The tuning shops we supply want a mechanical boost and vacuum gauge for supercharged and turbocharged cars, and so do the people who fit their own. It has to read from 30 inHg of vacuum to 40 psi of boost, within 3% of the full span, and rest in a marked zero band with the engine off. Drivers only glance at it, so give the needle at least 230 degrees of sweep, most of it for boost. Spikes to 45 psi mustn't hurt it. Expect cabin temperatures from -46 to 71 °C, engine pulses in the line, and dust and a wet cloth on the front.

It goes into the usual 52.4 mm round dash hole, from the front, in panels 1 to 6 mm thick. The owner should be able to fix it in the dash without tools. Gauges often sit side by side at 65 mm centres, and there's 80 mm behind the face of the dash, line fitting included. Keep it under 220 g with everything fitted. The inlet is a 1/8 NPT male thread at the back, and we supply the fitting for 1/8 in nylon line. It needs night lighting from the car's 12 V dash circuit, and the light must be replaceable from behind without opening the gauge.

Plan on 20,000 a year, at no more than $20 each leaving our door, fittings included. We're a pressing and small turned parts shop. We can't print dials and we don't do heat treatment, so either design round those or send the work out.

---

**What the gauge has to survive and show**

The span is 14.7 psi below cabin pressure to 40 psi above, 54.7 psi in all. An error of 3% is 1.6 psi. Spikes reach 45 psi (0.31 MPa), so I proof every pressure element at 50 psi. Running loads in the movement are tiny. The larger forces come from fitting the pointer and clamping the gauge.

**1. A C-shaped tube senses the pressure**

A flat Bourdon tube handles vacuum and boost in one element. The alternative is a corrugated capsule. At 38 mm across, its 1,134 mm² would put 350 N on a long soldered seam at 45 psi, and it moves along the gauge's axis, so the motion must then be turned through a right angle. The tube's 9.6 x 1.7 mm opening puts only about 5 N on each end joint, and its tip already moves parallel to the dial.

The tube is phosphor bronze, 10 x 2.1 mm with a 0.2 mm wall, rolled through 240 degrees at 19 mm radius. That is nine section depths, gentle enough for a thin oval. I estimate 2.2 mm of travel at the link pin and about 150 MPa in the wall at 50 psi, 170 near the ends. Both are to be tested.

**2. Eight to one between tube and pointer**

A link straight to the pointer's shaft can't pass dead centre, so it gives less than 180 degrees. A toothed sector and pinion are needed. The scale takes 191 degrees for boost and 70 for vacuum, 261 together.

- At 8:1 the sector turns 32.6 degrees. On a 4 mm arm that is a chord of 2 x 4 x sin 16.3° = 2.25 mm, about what the tube gives.
- At 5:1 the arm shrinks to 2.56 mm, and the link screw's 3.6 mm head practically touches the 1.5 mm arbor.
- At 16:1 with the same teeth the centres are 25.5 mm apart, outside the case's 25 mm inner radius.

The teeth are module 0.3, 10 on the pinion and a sector cut as from 80, at 13.5 mm centres. A hairspring wound 240 degrees at rest keeps the teeth bearing on one side. Even at the vacuum stop 144 degrees remain. The sector's flanks meet the movement's posts at about 45 psi and a little beyond full vacuum.

**3. Calibration absorbs the tube's scatter**

Thin tube varies, so both link screws clamp in slots. The one in the sector sets the arm from 3.3 to 4.9 mm and takes tubes that travel 1.85 to 2.75 mm. The one in the end piece moves 2 mm and sets the sector's rest angle.

Zero is set at the pointer. Its hub sits on a 1:20 taper, which locks by friction but can be pulled and reset. Once true, it is driven 0.2 mm further for 0.01 mm of interference, at an estimated 300 N. A hollow anvil through the 3.5 mm hole in the case back supports the rear plate. The same hole vents the case, so cabin air is the reference.

**4. Everything hangs on one brass socket**

The hexagonal socket carries the pipe thread, the tube and the movement, so mounting strain in the thin case doesn't shift the gears. Two flats key it in the case back. Two 1.96 mm pegs on the rear plate enter 2 mm holes in the socket and centre the spindle. A pressed-in restrictor with a 0.5 mm bore slows the pulses. The inlet runs straight back: 80 mm is enough for the fittings, so no elbow is drawn.

**5. A thin drawn case to stay under 220 g**

A turned brass case with a 2 mm wall would weigh about 120 g and bring the gauge to about 245 g. Drawn steel 1 mm thick weighs about 55 g. The case is 52 mm across and 31 mm deep. The 57 mm bezel covers the dash hole's edge by 2.3 mm all round.

**6. Dial, light and glass**

We can't print, so the scale is engraved and filled with black. The aluminium dial leaves a 2 mm gap inside the case. Lamp light comes up through it, and the bright back of the inner ring throws it onto the face. Off-centre tongues let dial and ring fit one way only. A silicone O-ring, squeezed from 1.5 to 1.2 mm, cushions the glass and stays soft in the cold.

**7. Clamping by hand**

A ring nut would need a thread on the case. At 1 mm pitch it cuts about 0.6 mm into a 1 mm wall. Instead, a U-clamp on two M5 studs pushes against the back of the dash. Knurled thumb nuts need no tools. At an estimated 250 N each and an 8.8 mm lever, the 13 x 2 mm bridge sees 2,200 / 8.67 = 254 MPa, so it is S355 steel.

**Making it**

- Case and bezel: drawn, trimmed and pierced. The case is zinc plated; the brass bezel is polished and chromed. Both need round corners.
- Inner ring, end piece and clamp: progressive dies, with bend radii to suit each metal.
- Plates, sector, link, collet, dial and pointer: flat blanks, with running holes reamed. Sector, front plate and end piece share 0.8 mm brass strip, which serves the cost target.
- Socket, restrictor, arbor and pinion: turned from bar. Pinion and sector are hobbed.
- Posts, link screws and hub: cold headed, which wastes little metal at this volume.
- Tube and hairspring: formed here, stress relieved outside before soldering.
- Bought: glass, O-ring, small fasteners, studs, thumb nuts, lamp holder, bulb and line fittings.

**Putting it together**

1. Press the sector on its arbor and screw on the link. Solder the hairspring to its collet, wash it and press in the pinion.
2. Set posts, sector and pinion on the rear plate, wind and solder the hairspring, add the front plate and stake the posts.
3. Solder tube and end piece, wash, leak test, press in the restrictor and cycle the tube to 50 psi.
4. Screw the movement to the socket, join the link, calibrate and seal the link nuts with lacquer.
5. Clinch the studs into the case, insert the works and tighten the socket nut.
6. Add dial and pointer, set zero and drive the hub home.
7. Stack ring, glass and seal, and roll the bezel behind the case lip.
8. Add line fittings, clamp and lamp.

**Check against the brief**

- Range and sweep: met by layout, 261 degrees against 230. Each gauge depends on its calibration. The dial has strokes only; its figures and units aren't in the model yet and must be engraved too.
- 3% accuracy: to be tested. A tube with a 0.22 mm wall would use up the sector's slot, so its tolerance must be closer. Bronze stiffens in the cold by about 0.4% per 10 °C: at -46 °C that takes 1 psi of the 1.6 allowed at full boost.
- Rest in the zero band: met, set at 60 degrees in a band from 52 to 68.
- 45 psi spikes: to be tested. The end piece's solder cup is only 0.8 mm deep, and skipping the outside stress relief would spoil the calibration.
- Pulses: to be tested. At idle, 0.5 mm probably damps only a little; if the needle quivers, the bore must shrink.
- Dash hole: met, 52 mm case in 52.4 mm.
- Panels of 1 to 6 mm: met, 0.8 to 9 mm.
- 65 mm centres: met, 57 mm bezel.
- 80 mm depth: met for the fittings, 68 mm to the back of the line nut. The line has 12 mm left to turn in; if its bend radius needs more, an elbow must replace the straight adapter.
- 220 g: met, 180 g.
- No tools for mounting: met for the clamp; joining the line still takes spanners. The bridge starts to yield near 350 N per nut, so pliers could bend it; the fitting sheet must rule them out.
- 1/8 NPT and nylon line: met, a 1/8-27 male stem and a compression adapter for 3.2 mm line.
- Temperature, dust and wet cloth: to be tested. The seal guards only the front; the case's notches and vent stay open behind the dash.
- Night light: brightness to be tested. The holder pulls out from behind, at an estimated 15 to 30 N.
- $20: not costed, so not shown; every part and outside job must be priced before release. Shared strip, headed parts and standard fittings serve it; engraving works against it.

Two more points stay open: rolling the bezel after plating may crack the chrome at its hidden edge, which a trial crimp must settle, and the ring's short legs are stiff, so their length needs close control.

design.py (build123d, millimetres) builds the pieces and their assembly, and ends with product, the parts list, where each made piece names the folder of its shop programs. Its other words: bodies: what moves as one, the first standing still; joins: how the copies of a body hold; joints: a tree, each at 0 in the pose drawn; holds_by: the pair that keeps a setting, or hand, or load; flexible: thin and springy; stops: copies that meet at the end of a range; loops: pins that close a linkage; couples: gears, screws, belts and cables; springs: their two ends; cables: drawn only; order: each copy with the way it comes from, and how far; show: about six seconds of the product at work; stands: false if it is held, hung or bolted down; mounted: what a wall, door or bench holds; set: formed after fitting; flexes: a piece that bends as the hinge; yearly: how many are made in a year; spec: the ratings, loads, sizes and flows of such a product; tolerances: datums, sizes and fits that matter, by piece.

FILE: design.py
"""Mechanical boost and vacuum gauge, 30 inHg to 40 psi, for a 52.4 mm dash hole.

Levels are measured from the case's back toward the driver, along the pointer's axis.
"""
from math import acos, asin, atan2, cos, degrees, pi, radians, sin, sqrt, tan

from build123d import *


# Case, studs, clamp and lamp
CASE_R, CASE_DEPTH, CASE_T, CASE_CORNER, LIP_R, ANVIL_HOLE = 26, 31, 1, 2, 27.9, 3.5
# Place and width of the notches in the case's mouth; off centre, so that dial and ring fit one way only
NOTCHES = [(Pos(0, 1) * Rot(Z=a), 2) for a in (0, 180)] + [(Pos(0.5, 0) * Rot(Z=a), 3) for a in (90, 270)]
NOTCH_DEPTH, NOTCH_PLAY, TONGUE_R = 3.3, 0.3, 25.6
STUD_D, STUD_KNURL, STUD_L, STUD_PITCH = 5, 5.09, 18, 37
CLAMP_T, CLAMP_W, CLAMP_SPAN, CLAMP_LEG, CLAMP_HOLE, CLAMP_BEND = 2, 13, 52.6, 30, 5.5, 3
CLAMP_EYE, CLAMP_TIP, THIN_DASH, THUMB_D, THUMB_L, THUMB_RIBS = 18.5, 7, 0.8, 11, 5, 30
LAMP_AT, LAMP_HOLE, LAMP_BACK, LAMP_PINS = (0, 13), 10, 9, 3.6
BARB, BARB_RAMP, FINGER_T, FINGER_ROOT = 0.35, 30, 0.75, -3.5
WEDGE_W, WEDGE_T = 4.6, 2  # bulb base W2 x 4.6d, IEC 60061
STAR_WASHER_T, LOCK_WASHER_T = 0.6, 0.5

# Bezel, lens and inner ring
BEZEL_R, STEP_R, OPENING_R, BEZEL_ROUND, STEP_COVE = 28.5, 25, 22, 0.8, 0.6
BEZEL_T, GLASS_GAP, CRIMP_R, CRIMP_BEND = 0.4, 0.3, 27, 0.35
LENS_D, LENS_T = 48.8, 2
SEAL_BORE, SEAL_CORD, SEAL_GAP = 45, 1.5, 1.2
WINDOW_R, LOBE_D, LOBE_AT = 19.55, 2.6, 19.3
RING_T, DISH_D, DISH_DEPTH, RELIEF = 0.5, 41, 1.2, 0.8

# Dial; angles run clockwise from twelve o'clock
BOOST_MARKS, VACUUM_MARKS, ZERO_BAND = (60, 13, -33, -81, -131), (60, 83, 107, 130), (52, 68)
MAJOR_R, MAJOR_W, MINOR_R, MINOR_W = 16, 0.85, 17.2, 0.45
TICK_L, TICK_DEPTH = 4, 0.38
DIAL_R, DIAL_T, DIAL_HOLE = 23, 0.8, 4.4

# Pointer and hub
POINTER_REST = BOOST_MARKS[0]  # vented, it is centred in the zero band
POINTER_TIP, TIP_W, STEM_W, CENTRE_D = 18.6, 0.5, 1.1, 5.6
SPADE_AT, SPADE_R, SPADE_SLOPE, NECK_AT, NECK_W = 12.2, 1.5, 22, 16, 0.9
MOON_AT, MOON_R, BITE_AT, BITE_R = -9.75, 2.8, -11.65, 1.7
POINTER_T, CAP_T, HUB_D, HUB_SEAT, HUB_L, HUB_BORE, HUB_DEPTH = 0.3, 0.5, 2.1, 3.2, 3.8, 1.4, 3.4
TAPER, HUB_GRIP, HUB_TIGHT = 1 / 20, 2.6, 0.01  # spindle and hub share a self-locking taper
COLLAR_D, COLLAR_T, HUB_LEAD, POINTER_GAP = 4, 0.3, 0.1, 1.15

# Socket and restrictor
SOCKET_AT, SOCKET_TURN, SOCKET_AF, SOCKET_L, BOSS_D, BOSS_L = (0, -16), 18, 14, 16.3, 10.5, 1
MOUNT_D, MOUNT_PITCH, MOUNT_L, RUN_OUT, KEY_AF, KEY_PLAY = 12, 1, 7.5, 1.2, 10.4, 0.1
NPT_D, NPT_PITCH, NPT_L, STEM_L = 10.3, 0.941, 8, 22  # 1/8-27 NPT male, ASME B1.20.1; cut on its taper, drawn parallel
THREAD_LEAD, PLUG_LEAD, FLATS_AF, FLATS_AT, FLATS_L, NPT_TIP, NPT_TAPER = 0.8, 0.3, 9, 10.5, 5, 10, 1 / 16
BORE_D, BORE_END, PORT_D, PORT_Z = 4.8, 7.7, 1.8, 6.2
PLUG_D, PLUG_L, PLUG_SEAT, PLUG_CUP, ORIFICE_D = 5, 4, 5, 2, 0.5
SCREW_D, SCREW_CIRCLE, SCREW_TURN, TAP_DRILL, TAP_DEPTH, TAP_DRILL_DEPTH = 2, 3.2, 135, 1.6, 5, 6
PEG_HOLE, PEG_L, PEG_DEPTH = 2, 0.6, 2
ADAPTER_GRIP, ADAPTER_L, LINE_D, LINE_THREAD, LINE_PITCH = 6, 19, 3.2, 7.94, 1.058  # 1/8 in line, 5/16-24 UNF

# Bourdon tube and end piece
TUBE_R, TUBE_ARC, TUBE_W, TUBE_H, TUBE_WALL = 19, 240, 10, 2.1, 0.2
TUBE_LAP, TUBE_OFFSET, SOLDER_GAP = 2.5, 1.5, 0.05
POCKET_L, POCKET_W = TUBE_W + 2 * SOLDER_GAP, TUBE_H + 2 * SOLDER_GAP
UNCURL = 0.092  # degrees per psi against the hairspring: 2.2 mm at the tip over the range, 145 MPa in the wall at 50 psi
BOOST_PSI, VACUUM_PSI = 40, 14.7
END_W, END_BACK, EAR_L, EAR_AT, EAR_TRAVEL = 7.2, 7.5, 7.2, 4, 2

# Movement
MODULE, PINION_TEETH, WHEEL_TEETH, SHIFT, BACKLASH = 0.3, 10, 80, 0.4, 0.02
MOVEMENT_TURN, FAN, TAIL_TURN, TAIL_W, SECTOR_HUB = 26, 20.25, 164, 4.2, 2.6
ARM, ARM_RANGE = 4, (3.3, 4.9)
PLATE_T, PLATE_RIM, POST_AT, POST_D, POST_L, POST_HOLE = 0.8, 2.5, (-6.8, 7.5), 3, 5.5, 2
REAR_T, REAR_RIM, POST_HEAD_D, REAR_HEAD_T, FRONT_HEAD_T = 1, 3, 2.7, 0.5, 0.6
PIVOT_D, PIVOT_L, SPINDLE_D, SHAFT_D = 1, 1.1, 1.5, 2
ARBOR_D, ARBOR_SEAT, ARBOR_COLLAR, SECTOR_LIFT, TEETH_LIFT, TEETH_W = 1.5, 1.6, 2.6, 1.5, 0.9, 2
LINK_L, LINK_W, LINK_T, LINK_HOLE, LINK_PLAY = 10.2, 4, 0.5, 2.5, 0.25
PIN_D, PIN_PITCH, PIN_L, PIN_SLOT, PIN_HEAD_D, PIN_HEAD_T = 1.6, 0.35, 2, 1.7, 3.6, 1.1
DRIVE_W, DRIVE_DEPTH, PIN_NUT_AF, PIN_NUT_T = 0.4, 0.5, 3.2, 1
HAIR_T, HAIR_W, HAIR_STEP, HAIR_HALF_TURNS, HAIR_WRAP, HAIR_LIFT = 0.05, 0.6, 0.3, 11, 120, 4.2
HAIR_PRELOAD, TANG_L, TANG_BEND, COLLET_D, COLLET_T, SLIT_W, SLIT_DEPTH = 240, 0.45, 0.125, 6, 1, 0.8, 0.6
PLAY, END_PLAY, STAKE_PLAY, TIGHT, PAINT = 0.04, 0.1, 0.1, 0.03, 0.05

# Levels
DIAL_Z = CASE_DEPTH - NOTCH_DEPTH
LEG_L = NOTCH_DEPTH - DIAL_T + 0.04  # a little long: the legs give as the bezel is crimped
POINTER_Z = DIAL_Z + DIAL_T + POINTER_GAP
LENS_Z = CASE_DEPTH + RING_T
CRIMP_Z = CASE_DEPTH - CASE_T - LENS_Z  # from the lens's back
PLATE_Z = CASE_T + SOCKET_L
POST_Z = PLATE_Z + REAR_T
SECTOR_Z = POST_Z + SECTOR_LIFT
LINK_Z = SECTOR_Z + PLATE_T
COLLET_LIFT = HAIR_LIFT - HAIR_W / 2
CLAMP_Z = CASE_DEPTH - CASE_T - BEZEL_T - THIN_DASH - CLAMP_LEG  # the bridge clears the case even on the thinnest dash
TUBE_Z = 9.7

# Layout of the works
RATIO = WHEEL_TEETH / PINION_TEETH
ARBOR_AT = Vector(-MODULE * (PINION_TEETH + WHEEL_TEETH) / 2, 0)
POSTS = [Vector(POST_AT[0], side * POST_AT[1]) for side in (1, -1)]
STUDS = [Pos(side * STUD_PITCH / 2, 0) for side in (1, -1)]
SCREWS = PolarLocations(SCREW_CIRCLE, 2, SCREW_TURN).locations
PEGS = PolarLocations(SCREW_CIRCLE, 2, SCREW_TURN + 90).locations
SOCKET = Pos(*SOCKET_AT) * Rot(Z=SOCKET_TURN)
MOVEMENT = Rot(Z=MOVEMENT_TURN)
FOOT = MOVEMENT.inverse() * SOCKET
TUBE = SOCKET * Pos(SOCKET_AF / 2, TUBE_R - TUBE_OFFSET)
TIP = TUBE * Rot(Z=TUBE_ARC) * Pos(0, -TUBE_R)
# As the tube uncurls, its tip swings about the centroid of the arc.
TIP_POLE = (TUBE * Rot(Z=TUBE_ARC / 2) * Pos(0, -TUBE_R * sin(radians(TUBE_ARC / 2)) / radians(TUBE_ARC / 2))).position
TIP_PIN = (TIP * Pos(EAR_AT, 0)).position
ARBOR = ARBOR_AT.rotate(Axis.Z, MOVEMENT_TURN)
HAIR_RADII = [(COLLET_D + PLAY + HAIR_T) / 2 + k * HAIR_STEP for k in range(HAIR_HALF_TURNS)]
TANG = Vector(-TANG_BEND, HAIR_RADII[0] - TANG_BEND - TANG_L)
HAIR_HOOK = (POST_D + PLAY + HAIR_T) / 2
HAIR_LEG = sqrt(POSTS[0].length ** 2 - (HAIR_RADII[-1] - HAIR_HOOK) ** 2)
UP = (Align.CENTER, Align.CENTER, Align.MIN)
DOWN = (Align.CENTER, Align.CENTER, Align.MAX)
OUTWARD = (Align.MIN, Align.CENTER)


def polar(radius, angle):
    return Vector(radius, 0).rotate(Axis.Z, angle)


def heading(vector):
    return degrees(atan2(vector.Y, vector.X))


def elbow(start, first, end, second):
    """The joint of two bars from start and end, left of the line between these."""
    span = (end - start).length
    return start + polar(first, heading(end - start) + degrees(acos((first**2 + span**2 - second**2) / (2 * first * span))))


TAIL_PIN = elbow(ARBOR, ARM, TIP_PIN, LINK_L)
SECTOR_REST = heading(ARBOR - TAIL_PIN) + 180 - TAIL_TURN - MOVEMENT_TURN
SECTOR_STOP = heading(POSTS[0] - ARBOR_AT) - degrees(asin(POST_D / 2 / (POSTS[0] - ARBOR_AT).length)) - FAN
HAIR = MOVEMENT * Rot(Z=heading(POSTS[0]) - heading(Vector(-HAIR_LEG, HAIR_HOOK - HAIR_RADII[-1])))

# Where each stroke of the scale starts: a tick every 2 units, and two strokes side by side every 10
MAJORS = [*BOOST_MARKS[1:], *ZERO_BAND, *VACUUM_MARKS[1:]]
MINORS = [a + (b - a) * k / 5 for marks in (BOOST_MARKS, VACUUM_MARKS) for a, b in zip(marks, marks[1:]) for k in range(1, 5)]
MINORS = [a for a in MINORS if not ZERO_BAND[0] - 3 < a < ZERO_BAND[1] + 3]
HEAVY = [Pos(0, side * (MAJOR_W - MINOR_W) / 2) for side in (1, -1)]
TICKS = [Rot(Z=90 - a) * Pos(MAJOR_R, 0) * side for a in MAJORS for side in HEAVY]
TICKS += [Rot(Z=90 - a) * Pos(MINOR_R, 0) for a in MINORS]
ZERO_BAR = [Pos(polar(MAJOR_R + MINOR_W / 2, 90 - ZERO_BAND[0])) * Rot(Z=-BOOST_MARKS[0]) * side for side in HEAVY]
ZERO_BAR_L = MAJOR_R * radians(ZERO_BAND[1] - ZERO_BAND[0])

# Sections of the drawn shells: radius, level and corner radius
CASE_OUTSIDE = [(0, 0), (CASE_R, 0, CASE_CORNER + CASE_T), (CASE_R, CASE_DEPTH - CASE_T, CASE_T)]
CASE_INSIDE = [(0, CASE_T), (CASE_R - CASE_T, CASE_T, CASE_CORNER), (CASE_R - CASE_T, CASE_DEPTH, 2 * CASE_T)]
BEZEL_TOP, BEZEL_EDGE = LENS_T + SEAL_GAP + BEZEL_T, LENS_T + GLASS_GAP
BEZEL_OUTSIDE = [(OPENING_R, BEZEL_EDGE), (OPENING_R, BEZEL_TOP, BEZEL_ROUND), (STEP_R, BEZEL_TOP, BEZEL_ROUND),
                 (STEP_R, BEZEL_T, STEP_COVE), (BEZEL_R, BEZEL_T, BEZEL_ROUND)]
BEZEL_INSIDE = [(OPENING_R + BEZEL_T, BEZEL_EDGE), (OPENING_R + BEZEL_T, BEZEL_TOP - BEZEL_T, BEZEL_ROUND - BEZEL_T),
                (STEP_R - BEZEL_T, BEZEL_TOP - BEZEL_T, BEZEL_ROUND - BEZEL_T), (STEP_R - BEZEL_T, 0, STEP_COVE + BEZEL_T),
                (BEZEL_R - BEZEL_T, 0, BEZEL_ROUND - BEZEL_T)]


def rounded(corners):
    """A polygon; a third number at a corner is its radius."""
    with BuildSketch(mode=Mode.PRIVATE) as shape:
        Polygon(*[corner[:2] for corner in corners], align=None)
        for x, y, radius in (corner for corner in corners if len(corner) == 3):
            fillet(shape.vertices().sort_by_distance((x, y, 0))[0], radius)
    return shape.sketch


def turned(section):
    """A half section, revolved about z."""
    with BuildPart(mode=Mode.PRIVATE) as body:
        with BuildSketch(Plane.XZ):
            add(rounded(section))
        revolve(axis=Axis.Z)
    return body.part


def stepped(start, *steps, lead=0.1):
    """Half section of a pin with chamfered ends; a step is a diameter and the level where it ends, and slight steps are cones."""
    section = []
    for diameter, end in steps:
        cone = 0.3 if section and 0 < section[-1][0] - diameter / 2 < 0.15 else 0
        section += [(diameter / 2, start + cone), (diameter / 2, end)]
        start = end
    (r0, z0), *middle, (r1, z1) = section
    return [(0, z0), (r0 - lead, z0), (r0, z0 + lead), *middle, (r1, z1 - lead), (r1 - lead, z1), (0, z1)]


def drilled(diameter, start, end):
    """A blind hole along z, with the drill's point."""
    point = 0.3 * diameter if end > start else -0.3 * diameter
    return turned([(0, start), (diameter / 2, start), (diameter / 2, end), (0, end + point)])


def hex_chamfer(flats, end, inward):
    face = flats / 2 - 0.2
    return [(face, end), (face + flats / 8, end + inward * flats / 8 * tan(radians(30)))]


def hexagon(flats, start, end):
    """Hexagon bar with its corners chamfered at both ends."""
    with BuildPart(mode=Mode.PRIVATE) as bar:
        with BuildSketch(Plane.XY.offset(start)):
            RegularPolygon(flats / 2, 6, major_radius=False, rotation=30)
        extrude(amount=end - start)
        add(turned([(0, start), *hex_chamfer(flats, start, 1), *hex_chamfer(flats, end, -1)[::-1], (0, end)]), mode=Mode.INTERSECT)
    return bar.part


def tip_radius(teeth, shift):
    return MODULE * (teeth / 2 + 1 + shift)


def tooth_gap(teeth, shift):
    """One gap of a 20 degree involute gear, on +x."""
    pressure = radians(20)
    base, root = MODULE * teeth / 2 * cos(pressure), MODULE * (teeth / 2 - 1.25 + shift)
    at_base = (pi / 2 - 2 * shift * tan(pressure) + BACKLASH / MODULE) / teeth - tan(pressure) + pressure
    low, high = max(base, root), tip_radius(teeth, shift) + MODULE / 4
    flank = [polar(r, degrees(at_base + tan(acos(base / r)) - acos(base / r))) for r in (low, (low + high) / 2, high)]
    foot = [flank[0] * (root / low)] if root < low else []
    with BuildSketch(mode=Mode.PRIVATE) as gap:
        with BuildLine():
            Polyline((root, 0), *foot, flank[0])
            ThreePointArc(*flank)
            Line(flank[2], (high, 0))
            mirror(about=Plane.XZ)
        make_face()
    return gap.sketch


def groove(length):
    """One engraved stroke, along +x."""
    with BuildPart(mode=Mode.PRIVATE) as stroke:
        with BuildSketch(Plane.XY.offset(DIAL_T)):
            SlotCenterPoint((length / 2, 0), (0, 0), MINOR_W)
        extrude(amount=-TICK_DEPTH, taper=30)
    return stroke.part


def make_case():
    with BuildPart() as case:
        with BuildSketch(Plane.XZ):
            add(rounded([*CASE_OUTSIDE, (LIP_R, CASE_DEPTH - CASE_T), (LIP_R, CASE_DEPTH), *CASE_INSIDE[::-1]]))
        revolve(axis=Axis.Z)
        with BuildSketch():
            with Locations(SOCKET):
                add(key_hole())
            with Locations(LAMP_AT):
                Circle(LAMP_HOLE / 2)
            with Locations(*STUDS):
                Circle(STUD_D / 2)
            Circle(ANVIL_HOLE / 2)  # lets in the hollow anvil on which the pointer is driven home, and vents the case
        extrude(amount=CASE_T, mode=Mode.SUBTRACT)
        with BuildSketch(Plane.XY.offset(CASE_DEPTH)):
            for place, width in NOTCHES:
                with Locations(place):
                    Rectangle(BEZEL_R, width + NOTCH_PLAY, align=OUTWARD)
        extrude(amount=-NOTCH_DEPTH - PAINT, mode=Mode.SUBTRACT)
    return case.part


def key_hole():
    """The double-D hole that keeps the socket from turning."""
    with BuildSketch(mode=Mode.PRIVATE) as hole:
        Circle((MOUNT_D + KEY_PLAY) / 2)
        Rectangle(KEY_AF + KEY_PLAY, 2 * MOUNT_D, mode=Mode.INTERSECT)
    return hole.sketch


def make_bezel():
    crimp = [(BEZEL_R, CRIMP_Z - BEZEL_T, BEZEL_T + CRIMP_BEND), (CRIMP_R, CRIMP_Z - BEZEL_T),
             (CRIMP_R, CRIMP_Z), (BEZEL_R - BEZEL_T, CRIMP_Z, CRIMP_BEND)]  # rolled behind the case's lip
    with BuildPart() as bezel:
        with BuildSketch(Plane.XZ):
            add(rounded([*BEZEL_OUTSIDE, *crimp, *BEZEL_INSIDE[::-1]]))
        revolve(axis=Axis.Z)
    return bezel.part


def ring_window():
    with BuildSketch(mode=Mode.PRIVATE) as window:
        Circle(WINDOW_R)
        with Locations(Rot(Z=-90) * Pos(LOBE_AT, 0)):
            Circle(LOBE_D / 2, mode=Mode.SUBTRACT)
        fillet(window.vertices().sort_by(Axis.Y)[:2], RING_T / 2)  # rounded roots of the lobe
    return window.sketch


def make_inner_ring():
    root = TONGUE_R - 2 * RING_T
    face = [(0, RING_T - DISH_DEPTH), (DISH_D / 2, RING_T - DISH_DEPTH), (DISH_D / 2 + DISH_DEPTH, RING_T), (LIP_R, RING_T)]
    leg = [(root - RELIEF, 0), (TONGUE_R - RING_T, 0, RING_T), (TONGUE_R - RING_T, -LEG_L),
           (TONGUE_R, -LEG_L), (TONGUE_R, RING_T, 2 * RING_T), (root - RELIEF, RING_T)]
    with BuildPart() as ring:
        add(turned([*face, *[(r, z - RING_T) for r, z in face[::-1]]]))
        with BuildSketch():
            add(ring_window())
            for place, width in NOTCHES:
                with Locations(place * Pos(root - RELIEF / 2, 0)):
                    Rectangle(LIP_R, width + 2 * RELIEF, align=OUTWARD)
        extrude(amount=NOTCH_DEPTH, both=True, mode=Mode.SUBTRACT)
        for place, width in NOTCHES:  # legs that hold the dial down
            with BuildSketch(Plane(place * Rot(X=90))):
                add(rounded(leg))
            extrude(amount=width / 2, both=True)
    return ring.part


def make_dial():
    with BuildPart() as dial:
        with BuildSketch() as outline:
            Circle(DIAL_R)
            for place, width in NOTCHES:
                with Locations(place):
                    Rectangle(TONGUE_R, width, align=OUTWARD)
            fillet(outline.vertices(), DIAL_T / 2)
        extrude(amount=DIAL_T)
        Hole(DIAL_HOLE / 2)
        for starts, length in ((TICKS, TICK_L), (ZERO_BAR, ZERO_BAR_L)):
            with Locations(*starts):
                add(groove(length), mode=Mode.SUBTRACT)
    return dial.part


def make_pointer():
    shoulder = Vector(SPADE_AT, 0) + polar(SPADE_R, 90 - SPADE_SLOPE)
    with BuildPart() as pointer:
        with BuildSketch() as outline:
            with BuildLine():
                spade = RadiusArc((SPADE_AT - SPADE_R, 0), shoulder, SPADE_R)
                neck = TangentArc(shoulder, (NECK_AT, NECK_W / 2), tangent=spade % 1)
                needle = Line(neck @ 1, (POINTER_TIP - TIP_W / 2, TIP_W / 2))
                RadiusArc(needle @ 1, (POINTER_TIP, 0), TIP_W / 2)
                mirror(about=Plane.XZ)
            make_face()
            with Locations((MOON_AT, 0)):
                Rectangle(SPADE_AT - MOON_AT, STEM_W, align=OUTWARD)
                Circle(MOON_R)
            with Locations((BITE_AT, 0)):
                Circle(BITE_R, mode=Mode.SUBTRACT)
            fillet(outline.vertices().group_by(Axis.X)[0], POINTER_T / 2)  # rounded horns
            Circle(CENTRE_D / 2)
        extrude(amount=POINTER_T)
        Hole(HUB_SEAT / 2)
    return pointer.part


def taper_radius(depth):
    """Of the hub's bore, this far in from its mouth."""
    return (HUB_BORE - TAPER * depth) / 2


def hub_section(collar_d=COLLAR_D, collar_t=COLLAR_T):
    bore = [(0, HUB_DEPTH - HUB_L), (taper_radius(HUB_DEPTH), HUB_DEPTH - HUB_L), (taper_radius(0), -HUB_L)]
    return bore + stepped(-HUB_L, (HUB_D, -collar_t), (collar_d, 0), (HUB_SEAT - STAKE_PLAY, POINTER_T),
                          (CENTRE_D, POINTER_T + CAP_T), lead=HUB_LEAD)[1:]


def make_hub(*collar):
    with BuildPart() as hub:
        add(turned(hub_section(*collar)))
    return hub.part


def stem_section():
    return [(0, -STEM_L), (NPT_D / 2 - THREAD_LEAD, -STEM_L), (NPT_D / 2, THREAD_LEAD - STEM_L), (NPT_D / 2, -MOUNT_L),
            (MOUNT_D / 2, THREAD_LEAD - MOUNT_L), (MOUNT_D / 2, 0), (0, 0)]

def make_socket():
    with BuildPart() as socket:
        add(hexagon(SOCKET_AF, 0, SOCKET_L - BOSS_L))
        add(turned(stem_section()))
        Cylinder(BOSS_D / 2, SOCKET_L, align=UP)
        with PolarLocations(KEY_AF / 2, 2):
            Box(MOUNT_D, MOUNT_D, MOUNT_L, align=(*OUTWARD, Align.MAX), mode=Mode.SUBTRACT)
        with PolarLocations(FLATS_AF / 2, 2), Locations((0, 0, -FLATS_AT)):  # a second spanner holds against the line fittings
            Box(NPT_D, NPT_D, FLATS_L, align=(*OUTWARD, Align.CENTER), mode=Mode.SUBTRACT)
        add(drilled(BORE_D, -STEM_L, BORE_END), mode=Mode.SUBTRACT)
        with Locations((0, 0, -STEM_L)):
            Cylinder(PLUG_D / 2, PLUG_SEAT, align=UP, mode=Mode.SUBTRACT)
            Cone(PLUG_D / 2 + PLUG_LEAD, PLUG_D / 2, PLUG_LEAD, align=UP, mode=Mode.SUBTRACT)
        side = Plane.YZ.offset(SOCKET_AF / 2)
        with BuildSketch(side), Locations((-TUBE_OFFSET, TUBE_Z - CASE_T)):
            SlotOverall(POCKET_L, POCKET_W, rotation=90)
        extrude(amount=-TUBE_LAP, mode=Mode.SUBTRACT)
        with Locations(side * Pos(-TUBE_OFFSET, PORT_Z)):
            add(drilled(PORT_D, 0, -SOCKET_AF / 2), mode=Mode.SUBTRACT)
        with Locations(*SCREWS):
            add(drilled(TAP_DRILL, SOCKET_L, SOCKET_L - TAP_DRILL_DEPTH), mode=Mode.SUBTRACT)
            with Locations((0, 0, SOCKET_L)):
                Cylinder(SCREW_D / 2, TAP_DEPTH, align=DOWN, mode=Mode.SUBTRACT)
        with Locations(*PEGS):
            add(drilled(PEG_HOLE, SOCKET_L, SOCKET_L - PEG_DEPTH), mode=Mode.SUBTRACT)
    return socket.part


def restrictor_section():
    return stepped(0, (PLUG_D + TIGHT, PLUG_L), lead=PLUG_LEAD)


def make_restrictor():
    with BuildPart() as plug:
        add(turned(restrictor_section()))
        add(drilled(PLUG_CUP, 0, PLUG_L / 2), mode=Mode.SUBTRACT)
        Hole(ORIFICE_D / 2)
    return plug.part


def make_bourdon_tube():
    with BuildPart() as tube:
        with BuildSketch(Plane.YZ) as section, Locations((-TUBE_R, 0)):
            SlotOverall(TUBE_W, TUBE_H, rotation=90)
            SlotOverall(TUBE_W - 2 * TUBE_WALL, TUBE_H - 2 * TUBE_WALL, rotation=90, mode=Mode.SUBTRACT)
        revolve(axis=Axis.Z, revolution_arc=TUBE_ARC)
        extrude(section.sketch, amount=-TUBE_LAP)
    return tube.part


def make_end_piece():
    """A shallow cup that closes the tube, and an ear for the link."""
    t, ear = PLATE_T, SECTOR_Z - TUBE_Z
    with BuildPart() as end:
        with BuildSketch(Plane.XZ):
            add(rounded([(-t, -END_BACK), (0, -END_BACK), (0, ear, t), (EAR_L, ear), (EAR_L, ear + t), (-t, ear + t, 2 * t)]))
        extrude(amount=END_W / 2, both=True)
        fillet(end.edges().filter_by(Axis.Z).group_by(Axis.X)[-1] + end.edges().filter_by(Axis.X).group_by(Axis.Z)[0], PLATE_RIM)
        for level, mode in ((0, Mode.ADD), (-t, Mode.SUBTRACT)):
            with BuildSketch(Plane.YZ.offset(level)):
                SlotOverall(POCKET_L + 2 * t, POCKET_W + 2 * t, rotation=90)
            extrude(amount=t, taper=45, mode=mode)
        with BuildSketch(Plane.XY.offset(ear)), Locations((EAR_AT, 0)):  # the screw's place sets the sector's rest angle, and so the linearity
            SlotCenterToCenter(EAR_TRAVEL, PIN_SLOT)
        extrude(amount=t, mode=Mode.SUBTRACT)
    return end.part


def make_link():
    with BuildPart() as link:
        with BuildSketch():
            SlotCenterToCenter(LINK_L, LINK_W)
        extrude(amount=LINK_T)
        with GridLocations(LINK_L, 0, 2, 1):
            Hole(LINK_HOLE / 2)
    return link.part


def link_screw_steps(shank=PIN_D):
    shoulder = LINK_T + LINK_PLAY
    return (shank, 0), (LINK_HOLE - 2 * PLAY, shoulder), (PIN_HEAD_D, shoulder + PIN_HEAD_T)


def make_link_screw():
    """Its nut draws the shoulder tight on a slot's edges; the link stays free under the head."""
    with BuildPart() as screw:
        with BuildSketch(Plane.XZ):
            Polygon(*stepped(-PIN_L, *link_screw_steps(), lead=0.2), align=None)
        revolve(axis=Axis.Z)
        with BuildSketch(Plane.XY.offset(LINK_T + LINK_PLAY + PIN_HEAD_T)):
            Rectangle(PIN_HEAD_D, DRIVE_W)
        extrude(amount=-DRIVE_DEPTH, mode=Mode.SUBTRACT)
    return screw.part


def sector_outline():
    rim = tip_radius(WHEEL_TEETH, -SHIFT)
    with BuildSketch(mode=Mode.PRIVATE) as outline:
        Polygon((0, 0), polar(2 * rim, -FAN), polar(2 * rim, FAN), align=None)
        Circle(rim, mode=Mode.INTERSECT)
        Circle(SECTOR_HUB)
        SlotCenterPoint(polar(ARM_RANGE[1] / 2, TAIL_TURN), (0, 0), TAIL_W)  # cranked: square to the link near mid-scale
        fillet([v for v in outline.vertices() if v.X > -SECTOR_HUB and abs(v.Y) > MODULE], PLATE_T / 2)
    return outline.sketch


def make_sector():
    with BuildPart() as sector:
        with BuildSketch():
            add(sector_outline())
            with PolarLocations(0, round(2 * FAN * WHEEL_TEETH / 360) + 1, -FAN, 2 * FAN, endpoint=True):
                add(tooth_gap(WHEEL_TEETH, -SHIFT), mode=Mode.SUBTRACT)
            with PolarLocations(sum(ARM_RANGE) / 2, 1, TAIL_TURN):  # the screw's place sets the span
                SlotCenterToCenter(ARM_RANGE[1] - ARM_RANGE[0], PIN_SLOT, mode=Mode.SUBTRACT)
        extrude(amount=PLATE_T)
        Hole(ARBOR_SEAT / 2)
    return sector.part


def arbor_section():
    return stepped(-PIVOT_L, (PIVOT_D - PLAY, END_PLAY), (ARBOR_COLLAR, SECTOR_LIFT), (ARBOR_SEAT + TIGHT, SECTOR_LIFT + 1.5 * PLATE_T),
                   (ARBOR_D, POST_L - END_PLAY), (PIVOT_D - PLAY, POST_L + PIVOT_L))


def make_arbor():
    with BuildPart() as arbor:
        with BuildSketch(Plane.XZ):
            Polygon(*arbor_section(), align=None)
        revolve(axis=Axis.Z)
    return arbor.part


def pinion_section():
    """Pushed on by hand, the hub can be pulled and set again; once true, it is driven 0.2 home with an anvil behind the rear plate."""
    mouth = POINTER_Z - HUB_L - POST_Z
    journal = mouth - (SPINDLE_D - PLAY - HUB_BORE - HUB_TIGHT) / TAPER
    shaft = stepped(-PIVOT_L, (PIVOT_D - PLAY, END_PLAY), (SHAFT_D, TEETH_LIFT), (2 * tip_radius(PINION_TEETH, SHIFT), TEETH_LIFT + TEETH_W),
                    (SHAFT_D + TIGHT, COLLET_LIFT + COLLET_T), (SHAFT_D - 0.1, POST_L - END_PLAY), (SPINDLE_D - PLAY, journal),
                    (2 * taper_radius(HUB_GRIP) + HUB_TIGHT, mouth + HUB_GRIP))
    return shaft[:-4] + shaft[-3:]  # no last step: the taper runs from the journal to the tip


def make_pinion():
    with BuildPart() as pinion:
        with BuildSketch(Plane.XZ):
            Polygon(*pinion_section(), align=None)
        revolve(axis=Axis.Z)
        with BuildSketch(Plane.XY.offset(TEETH_LIFT)), PolarLocations(0, PINION_TEETH, 180 / PINION_TEETH):
            add(tooth_gap(PINION_TEETH, SHIFT))
        extrude(amount=TEETH_W, mode=Mode.SUBTRACT)
    return pinion.part


def make_hairspring():
    """Hooked and soldered at both ends, in the collet's notch and round the upper post; boost winds it tighter."""
    with BuildPart() as spring:
        with BuildLine():
            tang = PolarLine(TANG, TANG_L, 90)
            coil = JernArc(tang @ 1, tang % 1, TANG_BEND, -90)
            for radius in HAIR_RADII:
                coil = JernArc(coil @ 1, coil % 1, radius, -180)
            leg = PolarLine(coil @ 1, HAIR_LEG, 180)
            JernArc(leg @ 1, leg % 1, HAIR_HOOK, -HAIR_WRAP)
        with BuildSketch(Plane(Pos(TANG) * Rot(X=90))):
            Rectangle(HAIR_T, HAIR_W)
        sweep()
    return spring.part


def make_collet():
    """The hairspring pulls its tang against one wall of the notch; both lie flat on a plate to be soldered."""
    with BuildPart() as collet:
        Cylinder(COLLET_D / 2, COLLET_T, align=UP)
        Hole(SHAFT_D / 2)
        with Locations((TANG.X + HAIR_T / 2 + SOLDER_GAP - SLIT_W / 2, COLLET_D / 2)):
            Box(SLIT_W, 2 * SLIT_DEPTH, COLLET_T, align=UP, mode=Mode.SUBTRACT)
    return collet.part


def movement_plate(thickness, rim, pinion_hole, foot, screws=()):
    with BuildPart(mode=Mode.PRIVATE) as plate:
        with BuildSketch():
            Polygon((0, 0), POSTS[0], ARBOR_AT, *foot, align=None)
            offset(amount=rim)
        extrude(amount=thickness)
        Hole(pinion_hole / 2)
        for at, diameter in [(ARBOR_AT, PIVOT_D), *[(at, POST_HOLE) for at in POSTS], *[(at, SCREW_D + 0.2) for at in screws]]:
            with Locations(at):
                Hole(diameter / 2)
    return plate.part


def rear_blank():
    screws = [(FOOT * screw).position for screw in SCREWS]
    return movement_plate(REAR_T, REAR_RIM, PIVOT_D, [(FOOT * PEGS[0]).position, screws[1]], screws)


def make_rear_plate():
    """Two half-sheared pegs dowel it to the socket, which centres the spindle in the dial."""
    with BuildPart() as plate:
        add(rear_blank())
        for face, mode in ((0, Mode.ADD), (REAR_T, Mode.SUBTRACT)):
            with BuildSketch(Plane.XY.offset(face)), Locations(FOOT), Locations(*PEGS):
                Circle((PEG_HOLE - PLAY) / 2)
            extrude(amount=-PEG_L, mode=mode)
    return plate.part


def make_front_plate():
    return movement_plate(PLATE_T, PLATE_RIM, SPINDLE_D, POSTS[1:])


def make_post():
    tail, top = POST_HOLE - PLAY, POST_L + PLATE_T
    with BuildPart() as post:
        with BuildSketch(Plane.XZ):
            Polygon(*stepped(-REAR_T - REAR_HEAD_T, (POST_HEAD_D, -REAR_T), (tail, 0), (POST_D, POST_L),
                             (tail, top), (POST_HEAD_D, top + FRONT_HEAD_T)), align=None)
        revolve(axis=Axis.Z)
    return post.part


def clamp_eye():
    """The bridge widens round a stud's hole, and keeps its section there."""
    side = [(-4.5, CLAMP_W / 2), (-2, CLAMP_EYE / 2, CLAMP_T), (2, CLAMP_EYE / 2, CLAMP_T), (4.5, CLAMP_W / 2)]
    return rounded(side + [(x, -y, *radius) for x, y, *radius in side[::-1]])


def clamp_leg():
    length = CLAMP_LEG - CLAMP_BEND
    return rounded([(CLAMP_W / 2, 0), (CLAMP_TIP / 2, length, CLAMP_T / 2), (-CLAMP_TIP / 2, length, CLAMP_T / 2), (-CLAMP_W / 2, 0)])


def make_clamp():
    t, r, half = CLAMP_T, CLAMP_BEND, CLAMP_SPAN / 2
    with BuildPart() as clamp:
        with BuildSketch(Plane.XZ), Locations((0, r)):
            SlotCenterToCenter(CLAMP_SPAN - 2 * r, 2 * (r + t))
            SlotCenterToCenter(CLAMP_SPAN - 2 * r, 2 * r, mode=Mode.SUBTRACT)
        extrude(amount=CLAMP_W / 2, both=True)
        split(bisect_by=Plane.XY.offset(r), keep=Keep.BOTTOM)
        with BuildSketch(Plane.YZ.offset(half), Plane.YZ.offset(-half - t)), Locations((0, r)):
            add(clamp_leg())
        extrude(amount=t)
        with BuildSketch(), Locations(*STUDS):
            add(clamp_eye())
        extrude(amount=-t)
        with Locations(*STUDS):
            Hole(CLAMP_HOLE / 2)
    return clamp.part


# Bought parts


def make_lens():
    with BuildPart() as lens:
        Cylinder(LENS_D / 2, LENS_T, align=UP)
    return lens.part


def make_seal():
    with BuildPart() as seal:
        Torus((SEAL_BORE + SEAL_CORD) / 2, SEAL_CORD / 2)
    return seal.part


def make_nut(thread, flats, height):
    with BuildPart() as nut:
        add(hexagon(flats, 0, height))
        Hole(thread / 2)
    return nut.part


def make_thumb_nut():
    with BuildPart() as nut:
        add(turned(stepped(0, (THUMB_D, THUMB_L), lead=0.5)))
        with PolarLocations(THUMB_D / 2, THUMB_RIBS):
            Box(0.5, 0.5, THUMB_L, rotation=(0, 0, 45), align=UP, mode=Mode.SUBTRACT)
        Hole(STUD_D / 2)
    return nut.part


def make_washer(bore, outside, thickness):
    with BuildPart() as washer:
        Cylinder(outside / 2, thickness, align=UP)
        Hole(bore / 2)
    return washer.part


def make_screw():
    with BuildPart() as screw:
        add(turned([(0, -5), (0.75, -5), (SCREW_D / 2, -4.75), (SCREW_D / 2, 0), (2, 0), (2, 1.6, 0.9), (0, 1.6)]))
        with BuildSketch(Plane.XY.offset(1.6)):
            Rectangle(2, 0.5)
            Rectangle(0.5, 2)
        extrude(amount=-1, mode=Mode.SUBTRACT)
    return screw.part


def make_stud():
    with BuildPart() as stud:
        add(turned(stepped(-STUD_L, (STUD_D, -CASE_T), (STUD_KNURL, 0), (7, 0.7), lead=0.4)))
    return stud.part


def make_lamp_holder():
    """Six fingers with a ramp on both sides of the barb: it snaps in, and pulls out for a new bulb."""
    neck, crest = LAMP_HOLE / 2 - 0.05, CASE_T + (BARB - 0.05) / tan(radians(BARB_RAMP))
    skirt = [(0, -LAMP_BACK), (4.5, -LAMP_BACK, 1), (4.5, -5), (6, -5), (6, 0), (neck + BARB, 0), (neck + BARB, FINGER_ROOT)]
    finger = [(neck, FINGER_ROOT), (neck, CASE_T - 0.1), (neck + BARB, crest), (neck - BARB, 3), (neck - FINGER_T, 3), (neck - FINGER_T, FINGER_ROOT)]
    with BuildPart() as holder:
        add(turned([*skirt, *finger, (3.4, FINGER_ROOT), (3.4, 5), (0, 5)]))
        with PolarLocations(neck - FINGER_T / 2, 6), Locations((0, 0, FINGER_ROOT)):
            Box(1.8, 1.5, 7, align=UP, mode=Mode.SUBTRACT)
        Box(WEDGE_W, WEDGE_T - 0.06, 5, align=UP, mode=Mode.SUBTRACT)  # its two contacts pinch the bulb's base
    return holder.part


def make_bulb():
    with BuildPart() as bulb:
        Box(WEDGE_W, WEDGE_T, 6, align=UP)
        add(turned([(0, 6), (3.25, 6, 0.5), (3.25, 20, 3), (0, 20)]))
    return bulb.part


def make_adapter():
    with BuildPart() as adapter:
        add(hexagon(14, 0, 12))
        Cylinder(LINE_THREAD / 2, ADAPTER_L, align=UP)
        add(turned([(0, 0), (NPT_D / 2, 0), (NPT_D / 2, 9), (1.2, 10), (1.2, 14), (LINE_D / 2, 14),
                    (LINE_D / 2, ADAPTER_L - 2.4), (2.2, ADAPTER_L), (0, ADAPTER_L)]), mode=Mode.SUBTRACT)
    return adapter.part


def make_ferrule():
    with BuildPart() as ferrule:
        add(turned([(LINE_D / 2, -1.6), (1.8, -1.6), (2.4, 0.8), (1.8, 3.2), (LINE_D / 2, 3.2)]))
    return ferrule.part


def make_line_nut():
    with BuildPart() as nut:
        add(hexagon(11, -5, 4.5))
        add(turned([(0, -5), (LINE_THREAD / 2, -5), (LINE_THREAD / 2, 1.6), (2.2, 1.6), (1.7, 3.6), (1.7, 4.5), (0, 4.5)]), mode=Mode.SUBTRACT)
    return nut.part


GAUGE = Pos(0, CASE_DEPTH, BEZEL_R) * Rot(X=90)  # upright, facing the driver
FRONT, BACK = [0, -1, 0], [0, 1, 0]
FLIP = Rot(X=180)


def level(z):
    return GAUGE * Pos(Z=z)


def point(at, z):
    return list((level(z) * Pos(at)).position)


def way(angle):
    return [cos(radians(angle)), 0, sin(radians(angle))]


def tube_swing(sector_angle):
    """How far the tube's tip has swung when the sector stands at this angle."""
    tail = ARBOR + polar(ARM, MOVEMENT_TURN + sector_angle + TAIL_TURN)
    pin = elbow(tail, LINK_L, TIP_POLE, (TIP_PIN - TIP_POLE).length)
    return heading(TIP_POLE - TIP_PIN) - heading(TIP_POLE - pin)


def thread(male, diameter, pitch, start, end, at=(0, 0)):
    return {"male": male, "d": diameter, "pitch": pitch, "from": [*at, start], "to": [*at, end]}


def fit(diameter, z, size):
    return {"at": [diameter / 2, 0, z], "size": size}

if __name__ == "__main__":
    post, screw, stud = make_post(), make_screw(), make_stud()
    link_screw, link_nut = make_link_screw(), make_nut(PIN_D, PIN_NUT_AF, PIN_NUT_T)
    star_washer, clamp_nut = make_washer(5.3, 10, STAR_WASHER_T), make_thumb_nut()
    inlet = level(CASE_T - STEM_L + ADAPTER_GRIP) * SOCKET * FLIP
    assembly = Compound(children=[
        level(0) * make_case(),  # Case-1
        level(LENS_Z) * make_bezel(),  # Bezel-1
        level(LENS_Z) * make_lens(),  # Lens-1
        level(LENS_Z + LENS_T + SEAL_GAP / 2) * make_seal(),  # Bezel seal-1
        level(CASE_DEPTH) * make_inner_ring(),  # Inner ring-1
        level(DIAL_Z) * make_dial(),  # Dial-1
        level(POINTER_Z) * Rot(Z=90 - POINTER_REST) * make_pointer(),  # Pointer-1
        level(POINTER_Z) * make_hub(),  # Pointer hub-1
        level(CASE_T) * SOCKET * make_socket(),  # Socket-1
        level(CASE_T - STEM_L) * SOCKET * make_restrictor(),  # Restrictor-1
        level(TUBE_Z) * TUBE * make_bourdon_tube(),  # Bourdon tube-1
        level(TUBE_Z) * TIP * make_end_piece(),  # End piece-1
        level(LINK_Z + LINK_PLAY / 2) * Pos((TIP_PIN + TAIL_PIN) / 2) * Rot(Z=heading(TIP_PIN - TAIL_PIN)) * make_link(),  # Link-1
        *[level(LINK_Z) * Pos(pin) * link_screw for pin in (TAIL_PIN, TIP_PIN)],  # Link screw
        *[level(SECTOR_Z) * Pos(pin) * FLIP * link_nut for pin in (TAIL_PIN, TIP_PIN)],  # Link nut, thread lock
        level(SECTOR_Z) * Pos(ARBOR) * MOVEMENT * Rot(Z=SECTOR_REST) * make_sector(),  # Sector-1
        level(POST_Z) * Pos(ARBOR) * make_arbor(),  # Sector arbor-1
        level(POST_Z) * MOVEMENT * Rot(Z=180 / PINION_TEETH - RATIO * SECTOR_REST) * make_pinion(),  # Pinion-1
        level(POST_Z + HAIR_LIFT) * HAIR * make_hairspring(),  # Hairspring-1
        level(POST_Z + COLLET_LIFT) * HAIR * make_collet(),  # Collet-1
        level(PLATE_Z) * MOVEMENT * make_rear_plate(),  # Rear plate-1
        level(POST_Z + POST_L) * MOVEMENT * make_front_plate(),  # Front plate-1
        *[level(POST_Z) * MOVEMENT * Pos(at) * post for at in POSTS],  # Post
        *[level(POST_Z) * SOCKET * at * screw for at in SCREWS],  # Movement screw, thread lock
        level(0) * SOCKET * FLIP * make_washer(12.1, 15.2, LOCK_WASHER_T),  # Lock washer-1
        level(-LOCK_WASHER_T) * SOCKET * FLIP * make_nut(MOUNT_D, 15, 4),  # Socket nut-1
        *[level(CASE_T) * at * stud for at in STUDS],  # Stud
        level(CLAMP_Z) * make_clamp(),  # U-clamp-1
        *[level(CLAMP_Z - CLAMP_T) * at * FLIP * star_washer for at in STUDS],  # Spring washer
        *[level(CLAMP_Z - CLAMP_T - STAR_WASHER_T) * at * FLIP * clamp_nut for at in STUDS],  # Clamp nut
        level(0) * Pos(LAMP_AT) * make_lamp_holder(),  # Lamp holder-1
        level(0) * Pos(LAMP_AT) * make_bulb(),  # Bulb-1
        inlet * make_adapter(),  # Line adapter-1
        inlet * Pos(Z=ADAPTER_L) * make_ferrule(),  # Ferrule-1
        inlet * Pos(Z=ADAPTER_L) * make_line_nut(),  # Line nut-1
    ])

product = {
    "name": "Automotive boost and vacuum gauge",
    "yearly": 20000,
    "pieces": {
        "Case": {"folder": "case", "material": "steel DC01", "finish": "zinc steel"},
        "Bezel": {"folder": "bezel", "material": "brass C260", "finish": "chrome", "set": True},
        "Inner ring": {"folder": "inner_ring", "material": "steel DC01", "finish": "black paint"},  # its back is bright zinc
        "Dial": {"folder": "dial", "material": "aluminium 3003-H14", "finish": "white paint", "inside": "black paint"},
        "Pointer": {"folder": "pointer", "material": "aluminium 5052-H32", "finish": "black paint"},
        "Pointer hub": {"folder": "hub", "material": "brass C260", "finish": "black paint", "set": True},
        "Socket": {"folder": "socket", "material": "brass C360", "finish": "brass",
                   "threads": [thread(True, NPT_D, NPT_PITCH, -STEM_L, NPT_L - STEM_L), thread(True, MOUNT_D, MOUNT_PITCH, -MOUNT_L, -RUN_OUT),
                               *[thread(False, SCREW_D, 0.4, SOCKET_L, SOCKET_L - TAP_DEPTH, tuple(at.position)[:2]) for at in SCREWS]]},
        "Restrictor": {"folder": "restrictor", "material": "brass C360", "finish": "brass"},
        # Tube and hairspring are spring temper, and stress relieved after coiling
        "Bourdon tube": {"folder": "bourdon_tube", "material": "phosphor bronze", "finish": "bronze", "flexible": True},
        "End piece": {"folder": "end_piece", "material": "brass C260", "finish": "brass"},
        "Link": {"folder": "link", "material": "brass C260", "finish": "brass"},
        "Link screw": {"folder": "link_screw", "material": "nickel silver", "finish": "nickel",  # bare, not plated
                       "threads": [thread(True, PIN_D, PIN_PITCH, -PIN_L, -1.5 * PIN_PITCH)]},
        "Sector": {"folder": "sector", "material": "brass C260", "finish": "brass"},
        "Sector arbor": {"folder": "arbor", "material": "nickel silver", "finish": "nickel"},  # bare, not plated
        "Pinion": {"folder": "pinion", "material": "nickel silver", "finish": "nickel"},  # bare, not plated
        "Hairspring": {"folder": "hairspring", "material": "phosphor bronze", "finish": "bronze", "flexible": True},
        "Collet": {"folder": "collet", "material": "brass C260", "finish": "brass"},
        "Rear plate": {"folder": "rear_plate", "material": "brass C260", "finish": "brass"},
        "Front plate": {"folder": "front_plate", "material": "brass C260", "finish": "brass"},
        "Post": {"folder": "post", "material": "brass C260", "finish": "brass", "set": True},
        "Lens": {"bought": "glass disc 48.8 x 2", "material": "glass", "finish": "clear"},
        "Bezel seal": {"bought": "ORING 45x1.5", "material": "silicone"},  # 50 Shore A
        "Movement screw, thread lock": {"bought": "ISO7045 M2x5"},
        "Link nut, thread lock": {"bought": "ISO4035 M1.6"},  # sealed with a drop of lacquer once the gauge reads true
        "Lock washer": {"bought": "internal tooth lock washer 15/32 in, 12.1 x 15.2 x 0.5", "material": "spring steel", "finish": "zinc steel"},
        "Socket nut": {"bought": "panel nut M12 x 1, 15 across flats", "material": "brass", "finish": "brass",
                       "threads": [thread(False, MOUNT_D, MOUNT_PITCH, 0, 4)]},
        "Stud": {"bought": "clinch stud for thin sheet M5 x 18, knurled neck", "material": "steel", "finish": "zinc steel",
                 "threads": [thread(True, STUD_D, 0.8, -1.5, -STUD_L)]},
        "U-clamp": {"folder": "clamp", "material": "structural steel S355", "finish": "zinc steel"},
        "Spring washer": {"bought": "toothed lock washer M5, 5.3 x 10 x 0.6", "material": "spring steel", "finish": "zinc steel"},
        "Clamp nut": {"bought": "knurled thumb nut M5, 11 x 5", "material": "brass", "finish": "brass",
                      "threads": [thread(False, STUD_D, 0.8, 0, THUMB_L)]},
        "Lamp holder": {"bought": "snap-in, pull-out lamp holder W2x4.6d with two leads", "material": "PA6", "finish": "black plastic"},
        "Bulb": {"bought": "wedge bulb W2x4.6d 12 V 2.3 W", "material": "glass", "finish": "clear", "grams": 0.6},
        "Line adapter": {"bought": "adapter 1/8 NPT female to 1/8 in compression", "material": "brass", "finish": "brass",
                         "threads": [thread(False, NPT_D, NPT_PITCH, 0, NPT_L), thread(True, LINE_THREAD, LINE_PITCH, 12.5, ADAPTER_L)]},
        "Ferrule": {"bought": "compression ferrule 1/8 in", "material": "brass", "finish": "brass"},  # the car's nylon line is left out
        "Line nut": {"bought": "compression nut 1/8 in", "material": "brass", "finish": "brass",
                     "threads": [thread(False, LINE_THREAD, LINE_PITCH, -5, 1)]},
    },
    "bodies": {
        "frame": ["Case-1"],
        "tip": ["End piece-1", "Link screw-2", "Link nut, thread lock-2"],
        "link": ["Link-1"],
        "sector": ["Sector-1", "Sector arbor-1", "Link screw-1", "Link nut, thread lock-1"],
        "pointer": ["Pinion-1", "Collet-1", "Pointer hub-1", "Pointer-1"],
    },
    "joins": [
        ["Bezel-1", "Case-1", "crimp"],
        ["Stud-1", "Case-1", "press"], ["Stud-2", "Case-1", "press"],  # clinched: the sheet flows into the knurl
        ["Restrictor-1", "Socket-1", "press"],
        ["Bourdon tube-1", "Socket-1", "solder"], ["End piece-1", "Bourdon tube-1", "solder"],  # soft solder
        ["Sector arbor-1", "Sector-1", "press"],
        *[[post, plate, "stake"] for post in ("Post-1", "Post-2") for plate in ("Rear plate-1", "Front plate-1")],
        ["Pinion-1", "Collet-1", "press"], ["Hairspring-1", "Post-1", "solder"],
        ["Pointer hub-1", "Pointer-1", "stake"], ["Pinion-1", "Pointer hub-1", "press"],
        ["Lamp holder-1", "Case-1", "snap"], ["Bulb-1", "Lamp holder-1", "press"],  # sprung contacts hold the bulb
    ],
    "joints": [
        # The tube bends all along its arc and carries the end piece
        {"name": "pressure", "type": "hinge", "on": "frame", "moves": "tip", "at": point(TIP_POLE, TUBE_Z), "axis": BACK,
         "range": [tube_swing(SECTOR_STOP), tube_swing(-SECTOR_STOP)], "flexes": "Bourdon tube-1", "holds_by": "load"},
        {"name": "link", "type": "hinge", "on": "tip", "moves": "link", "at": point(TIP_PIN, LINK_Z), "axis": FRONT},
        {"name": "sector", "type": "hinge", "on": "frame", "moves": "sector", "at": point(ARBOR, SECTOR_Z), "axis": FRONT},
        {"name": "pointer", "type": "hinge", "on": "frame", "moves": "pointer", "at": point((0, 0), POST_Z + HAIR_LIFT), "axis": FRONT},
    ],
    "loops": [{"between": ["link", "sector"], "at": point(TAIL_PIN, LINK_Z), "axis": FRONT}],
    "couples": [{"follows": "pointer", "drive": "sector", "ratio": -RATIO, "between": ["Pinion-1", "Sector-1"]}],
    # Overtravel stops, about 5 psi beyond each end of the scale; only a knock reaches the vacuum one
    "stops": [{"joint": "pressure", "at": tube_swing(SECTOR_STOP), "between": ["Sector-1", "Post-1"]},
              {"joint": "pressure", "at": tube_swing(-SECTOR_STOP), "between": ["Sector-1", "Post-2"]}],
    # The inner end turns with the pointer: its tang is hooked in the collet's notch and soft soldered there
    "springs": [{"copy": "Hairspring-1", "from": ["frame", point((HAIR * Pos(-HAIR_LEG, -HAIR_RADII[-1])).position, POST_Z + HAIR_LIFT)],
                 "to": ["pointer", point((HAIR * Pos(TANG)).position, POST_Z + HAIR_LIFT)]}],
    # The holder's leads run on to the car's fused dash-light feed and to ground
    "cables": [{"d": 1.8, "finish": finish, "through": [["frame", point(Vector(LAMP_AT) + (x, 0), z), BACK] for z in (-LAMP_BACK, -45)]}
               for x, finish in ((LAMP_PINS / 2, "red plastic"), (-LAMP_PINS / 2, "black plastic"))],
    "order": [
        {"group": "sector", "steps": [
            {"put": ["Sector arbor-1"]},
            *[{"put": [name], "from": FRONT, "travel": 10} for name in ("Sector-1", "Link-1", "Link screw-1")],
            {"put": ["Link nut, thread lock-1"], "from": BACK, "travel": 10}]},
        {"group": "pinion", "steps": [
            {"put": ["Collet-1"]},
            {"put": ["Hairspring-1"], "from": FRONT, "travel": 5},  # soldered to the collet, and washed
            {"put": ["Pinion-1"], "from": BACK, "travel": 10}]},
        {"group": "movement", "steps": [
            {"put": ["Rear plate-1"]},
            {"put": ["Post-1", "Post-2"], "from": FRONT, "travel": 10},
            {"put": ["@sector"], "from": FRONT, "travel": 12},
            {"put": ["@pinion"], "from": FRONT, "travel": 12},
            {"put": ["Front plate-1"], "from": FRONT, "travel": 12}]},
        {"group": "works", "steps": [
            {"put": ["Socket-1"]},
            {"put": ["Bourdon tube-1"], "path": [[4 * c for c in way(SOCKET_TURN)], [20 * c for c in FRONT]]},
            {"put": ["End piece-1"], "path": [[3 * c for c in way(SOCKET_TURN + TUBE_ARC)], [20 * c for c in FRONT]]},
            {"put": ["Restrictor-1"], "from": BACK, "travel": 10},
            {"put": ["@movement"], "from": FRONT, "travel": 15},
            {"put": ["Movement screw, thread lock-1", "Movement screw, thread lock-2"], "from": FRONT, "travel": 20},
            {"put": ["Link screw-2"], "from": FRONT, "travel": 12},  # after the tube has been cycled to its proof pressure
            {"put": ["Link nut, thread lock-2"], "from": BACK, "travel": 45}]},
        {"group": "pointer", "steps": [{"put": ["Pointer hub-1"]}, {"put": ["Pointer-1"], "from": BACK, "travel": 8}]},
        {"group": "lamp", "steps": [{"put": ["Lamp holder-1"]}, {"put": ["Bulb-1"], "from": FRONT, "travel": 10}]},
        {"put": ["Case-1"]},
        {"put": ["Stud-1", "Stud-2"], "from": FRONT, "travel": 55},
        {"put": ["@works"], "from": FRONT, "travel": 55},
        *[{"put": [name], "from": BACK, "travel": 25} for name in ("Lock washer-1", "Socket nut-1")],
        *[{"put": [name], "from": FRONT, "travel": 20} for name in ("Dial-1", "@pointer", "Inner ring-1", "Lens-1", "Bezel seal-1", "Bezel-1")],
        *[{"put": [name], "from": BACK, "travel": 45} for name in ("Line adapter-1", "Ferrule-1", "Line nut-1")],  # sealant on the pipe thread
        {"put": ["U-clamp-1"], "from": BACK, "travel": 70},
        {"put": ["Spring washer-1", "Spring washer-2"], "from": BACK, "travel": 40},
        {"put": ["Clamp nut-1", "Clamp nut-2"], "from": BACK, "travel": 40},  # finger tight, about 250 N each
        {"put": ["@lamp"], "from": BACK, "travel": 45},
    ],
    "show": [
        {"light": True, "seconds": 0.5},
        {"move": {"pressure": -VACUUM_PSI * UNCURL}, "seconds": 1.2},
        {"move": {"pressure": BOOST_PSI * UNCURL}, "seconds": 2.8},
        {"move": {"pressure": 0}, "seconds": 1.5},
    ],
    "tolerances": {
        "Sector arbor": {"features": [fit(ARBOR_SEAT + TIGHT, SECTOR_LIFT + PLATE_T / 2, "h6")]},
        "Pinion": {"features": [fit(SHAFT_D + TIGHT, HAIR_LIFT, "h6")]},
        "Restrictor": {"features": [fit(PLUG_D + TIGHT, PLUG_L / 2, "h7")]},
        "Socket": {"features": [fit(PLUG_D, PLUG_L / 2 - STEM_L, "H7")]},
    },
    "stands": False,
    "mounted": ["Bezel-1", "U-clamp-1"],  # they grip a dash of 0.8 to 9 mm; the clamp stands as on the thinnest
    "spec": {"volts": 12, "watts": 2.3, "use": "vehicle", "celsius": [-46, 71],
             "size": [2 * BEZEL_R, None, 2 * BEZEL_R], "grams": 180, "mates": [["Socket-1", "1/8 NPT"]],
             "flows": [{"of": "air", "bar": 2.76, "bore": ORIFICE_D, "in": point(SOCKET_AT, CASE_T - STEM_L + 1),
                        "out": point((TIP * Pos(-1, 0)).position, TUBE_Z)}],  # no outlet: the passage ends at the sealed tip
             "loads": [{"in": "Bourdon tube-1", "bar": 3.45}],  # proof pressure, 50 psi
             "work": [{"drive": "pressure", "by": "fluid", "out": "pointer", "travel": VACUUM_MARKS[-1] - BOOST_MARKS[-1]}]},  # the scale, without overtravel
}
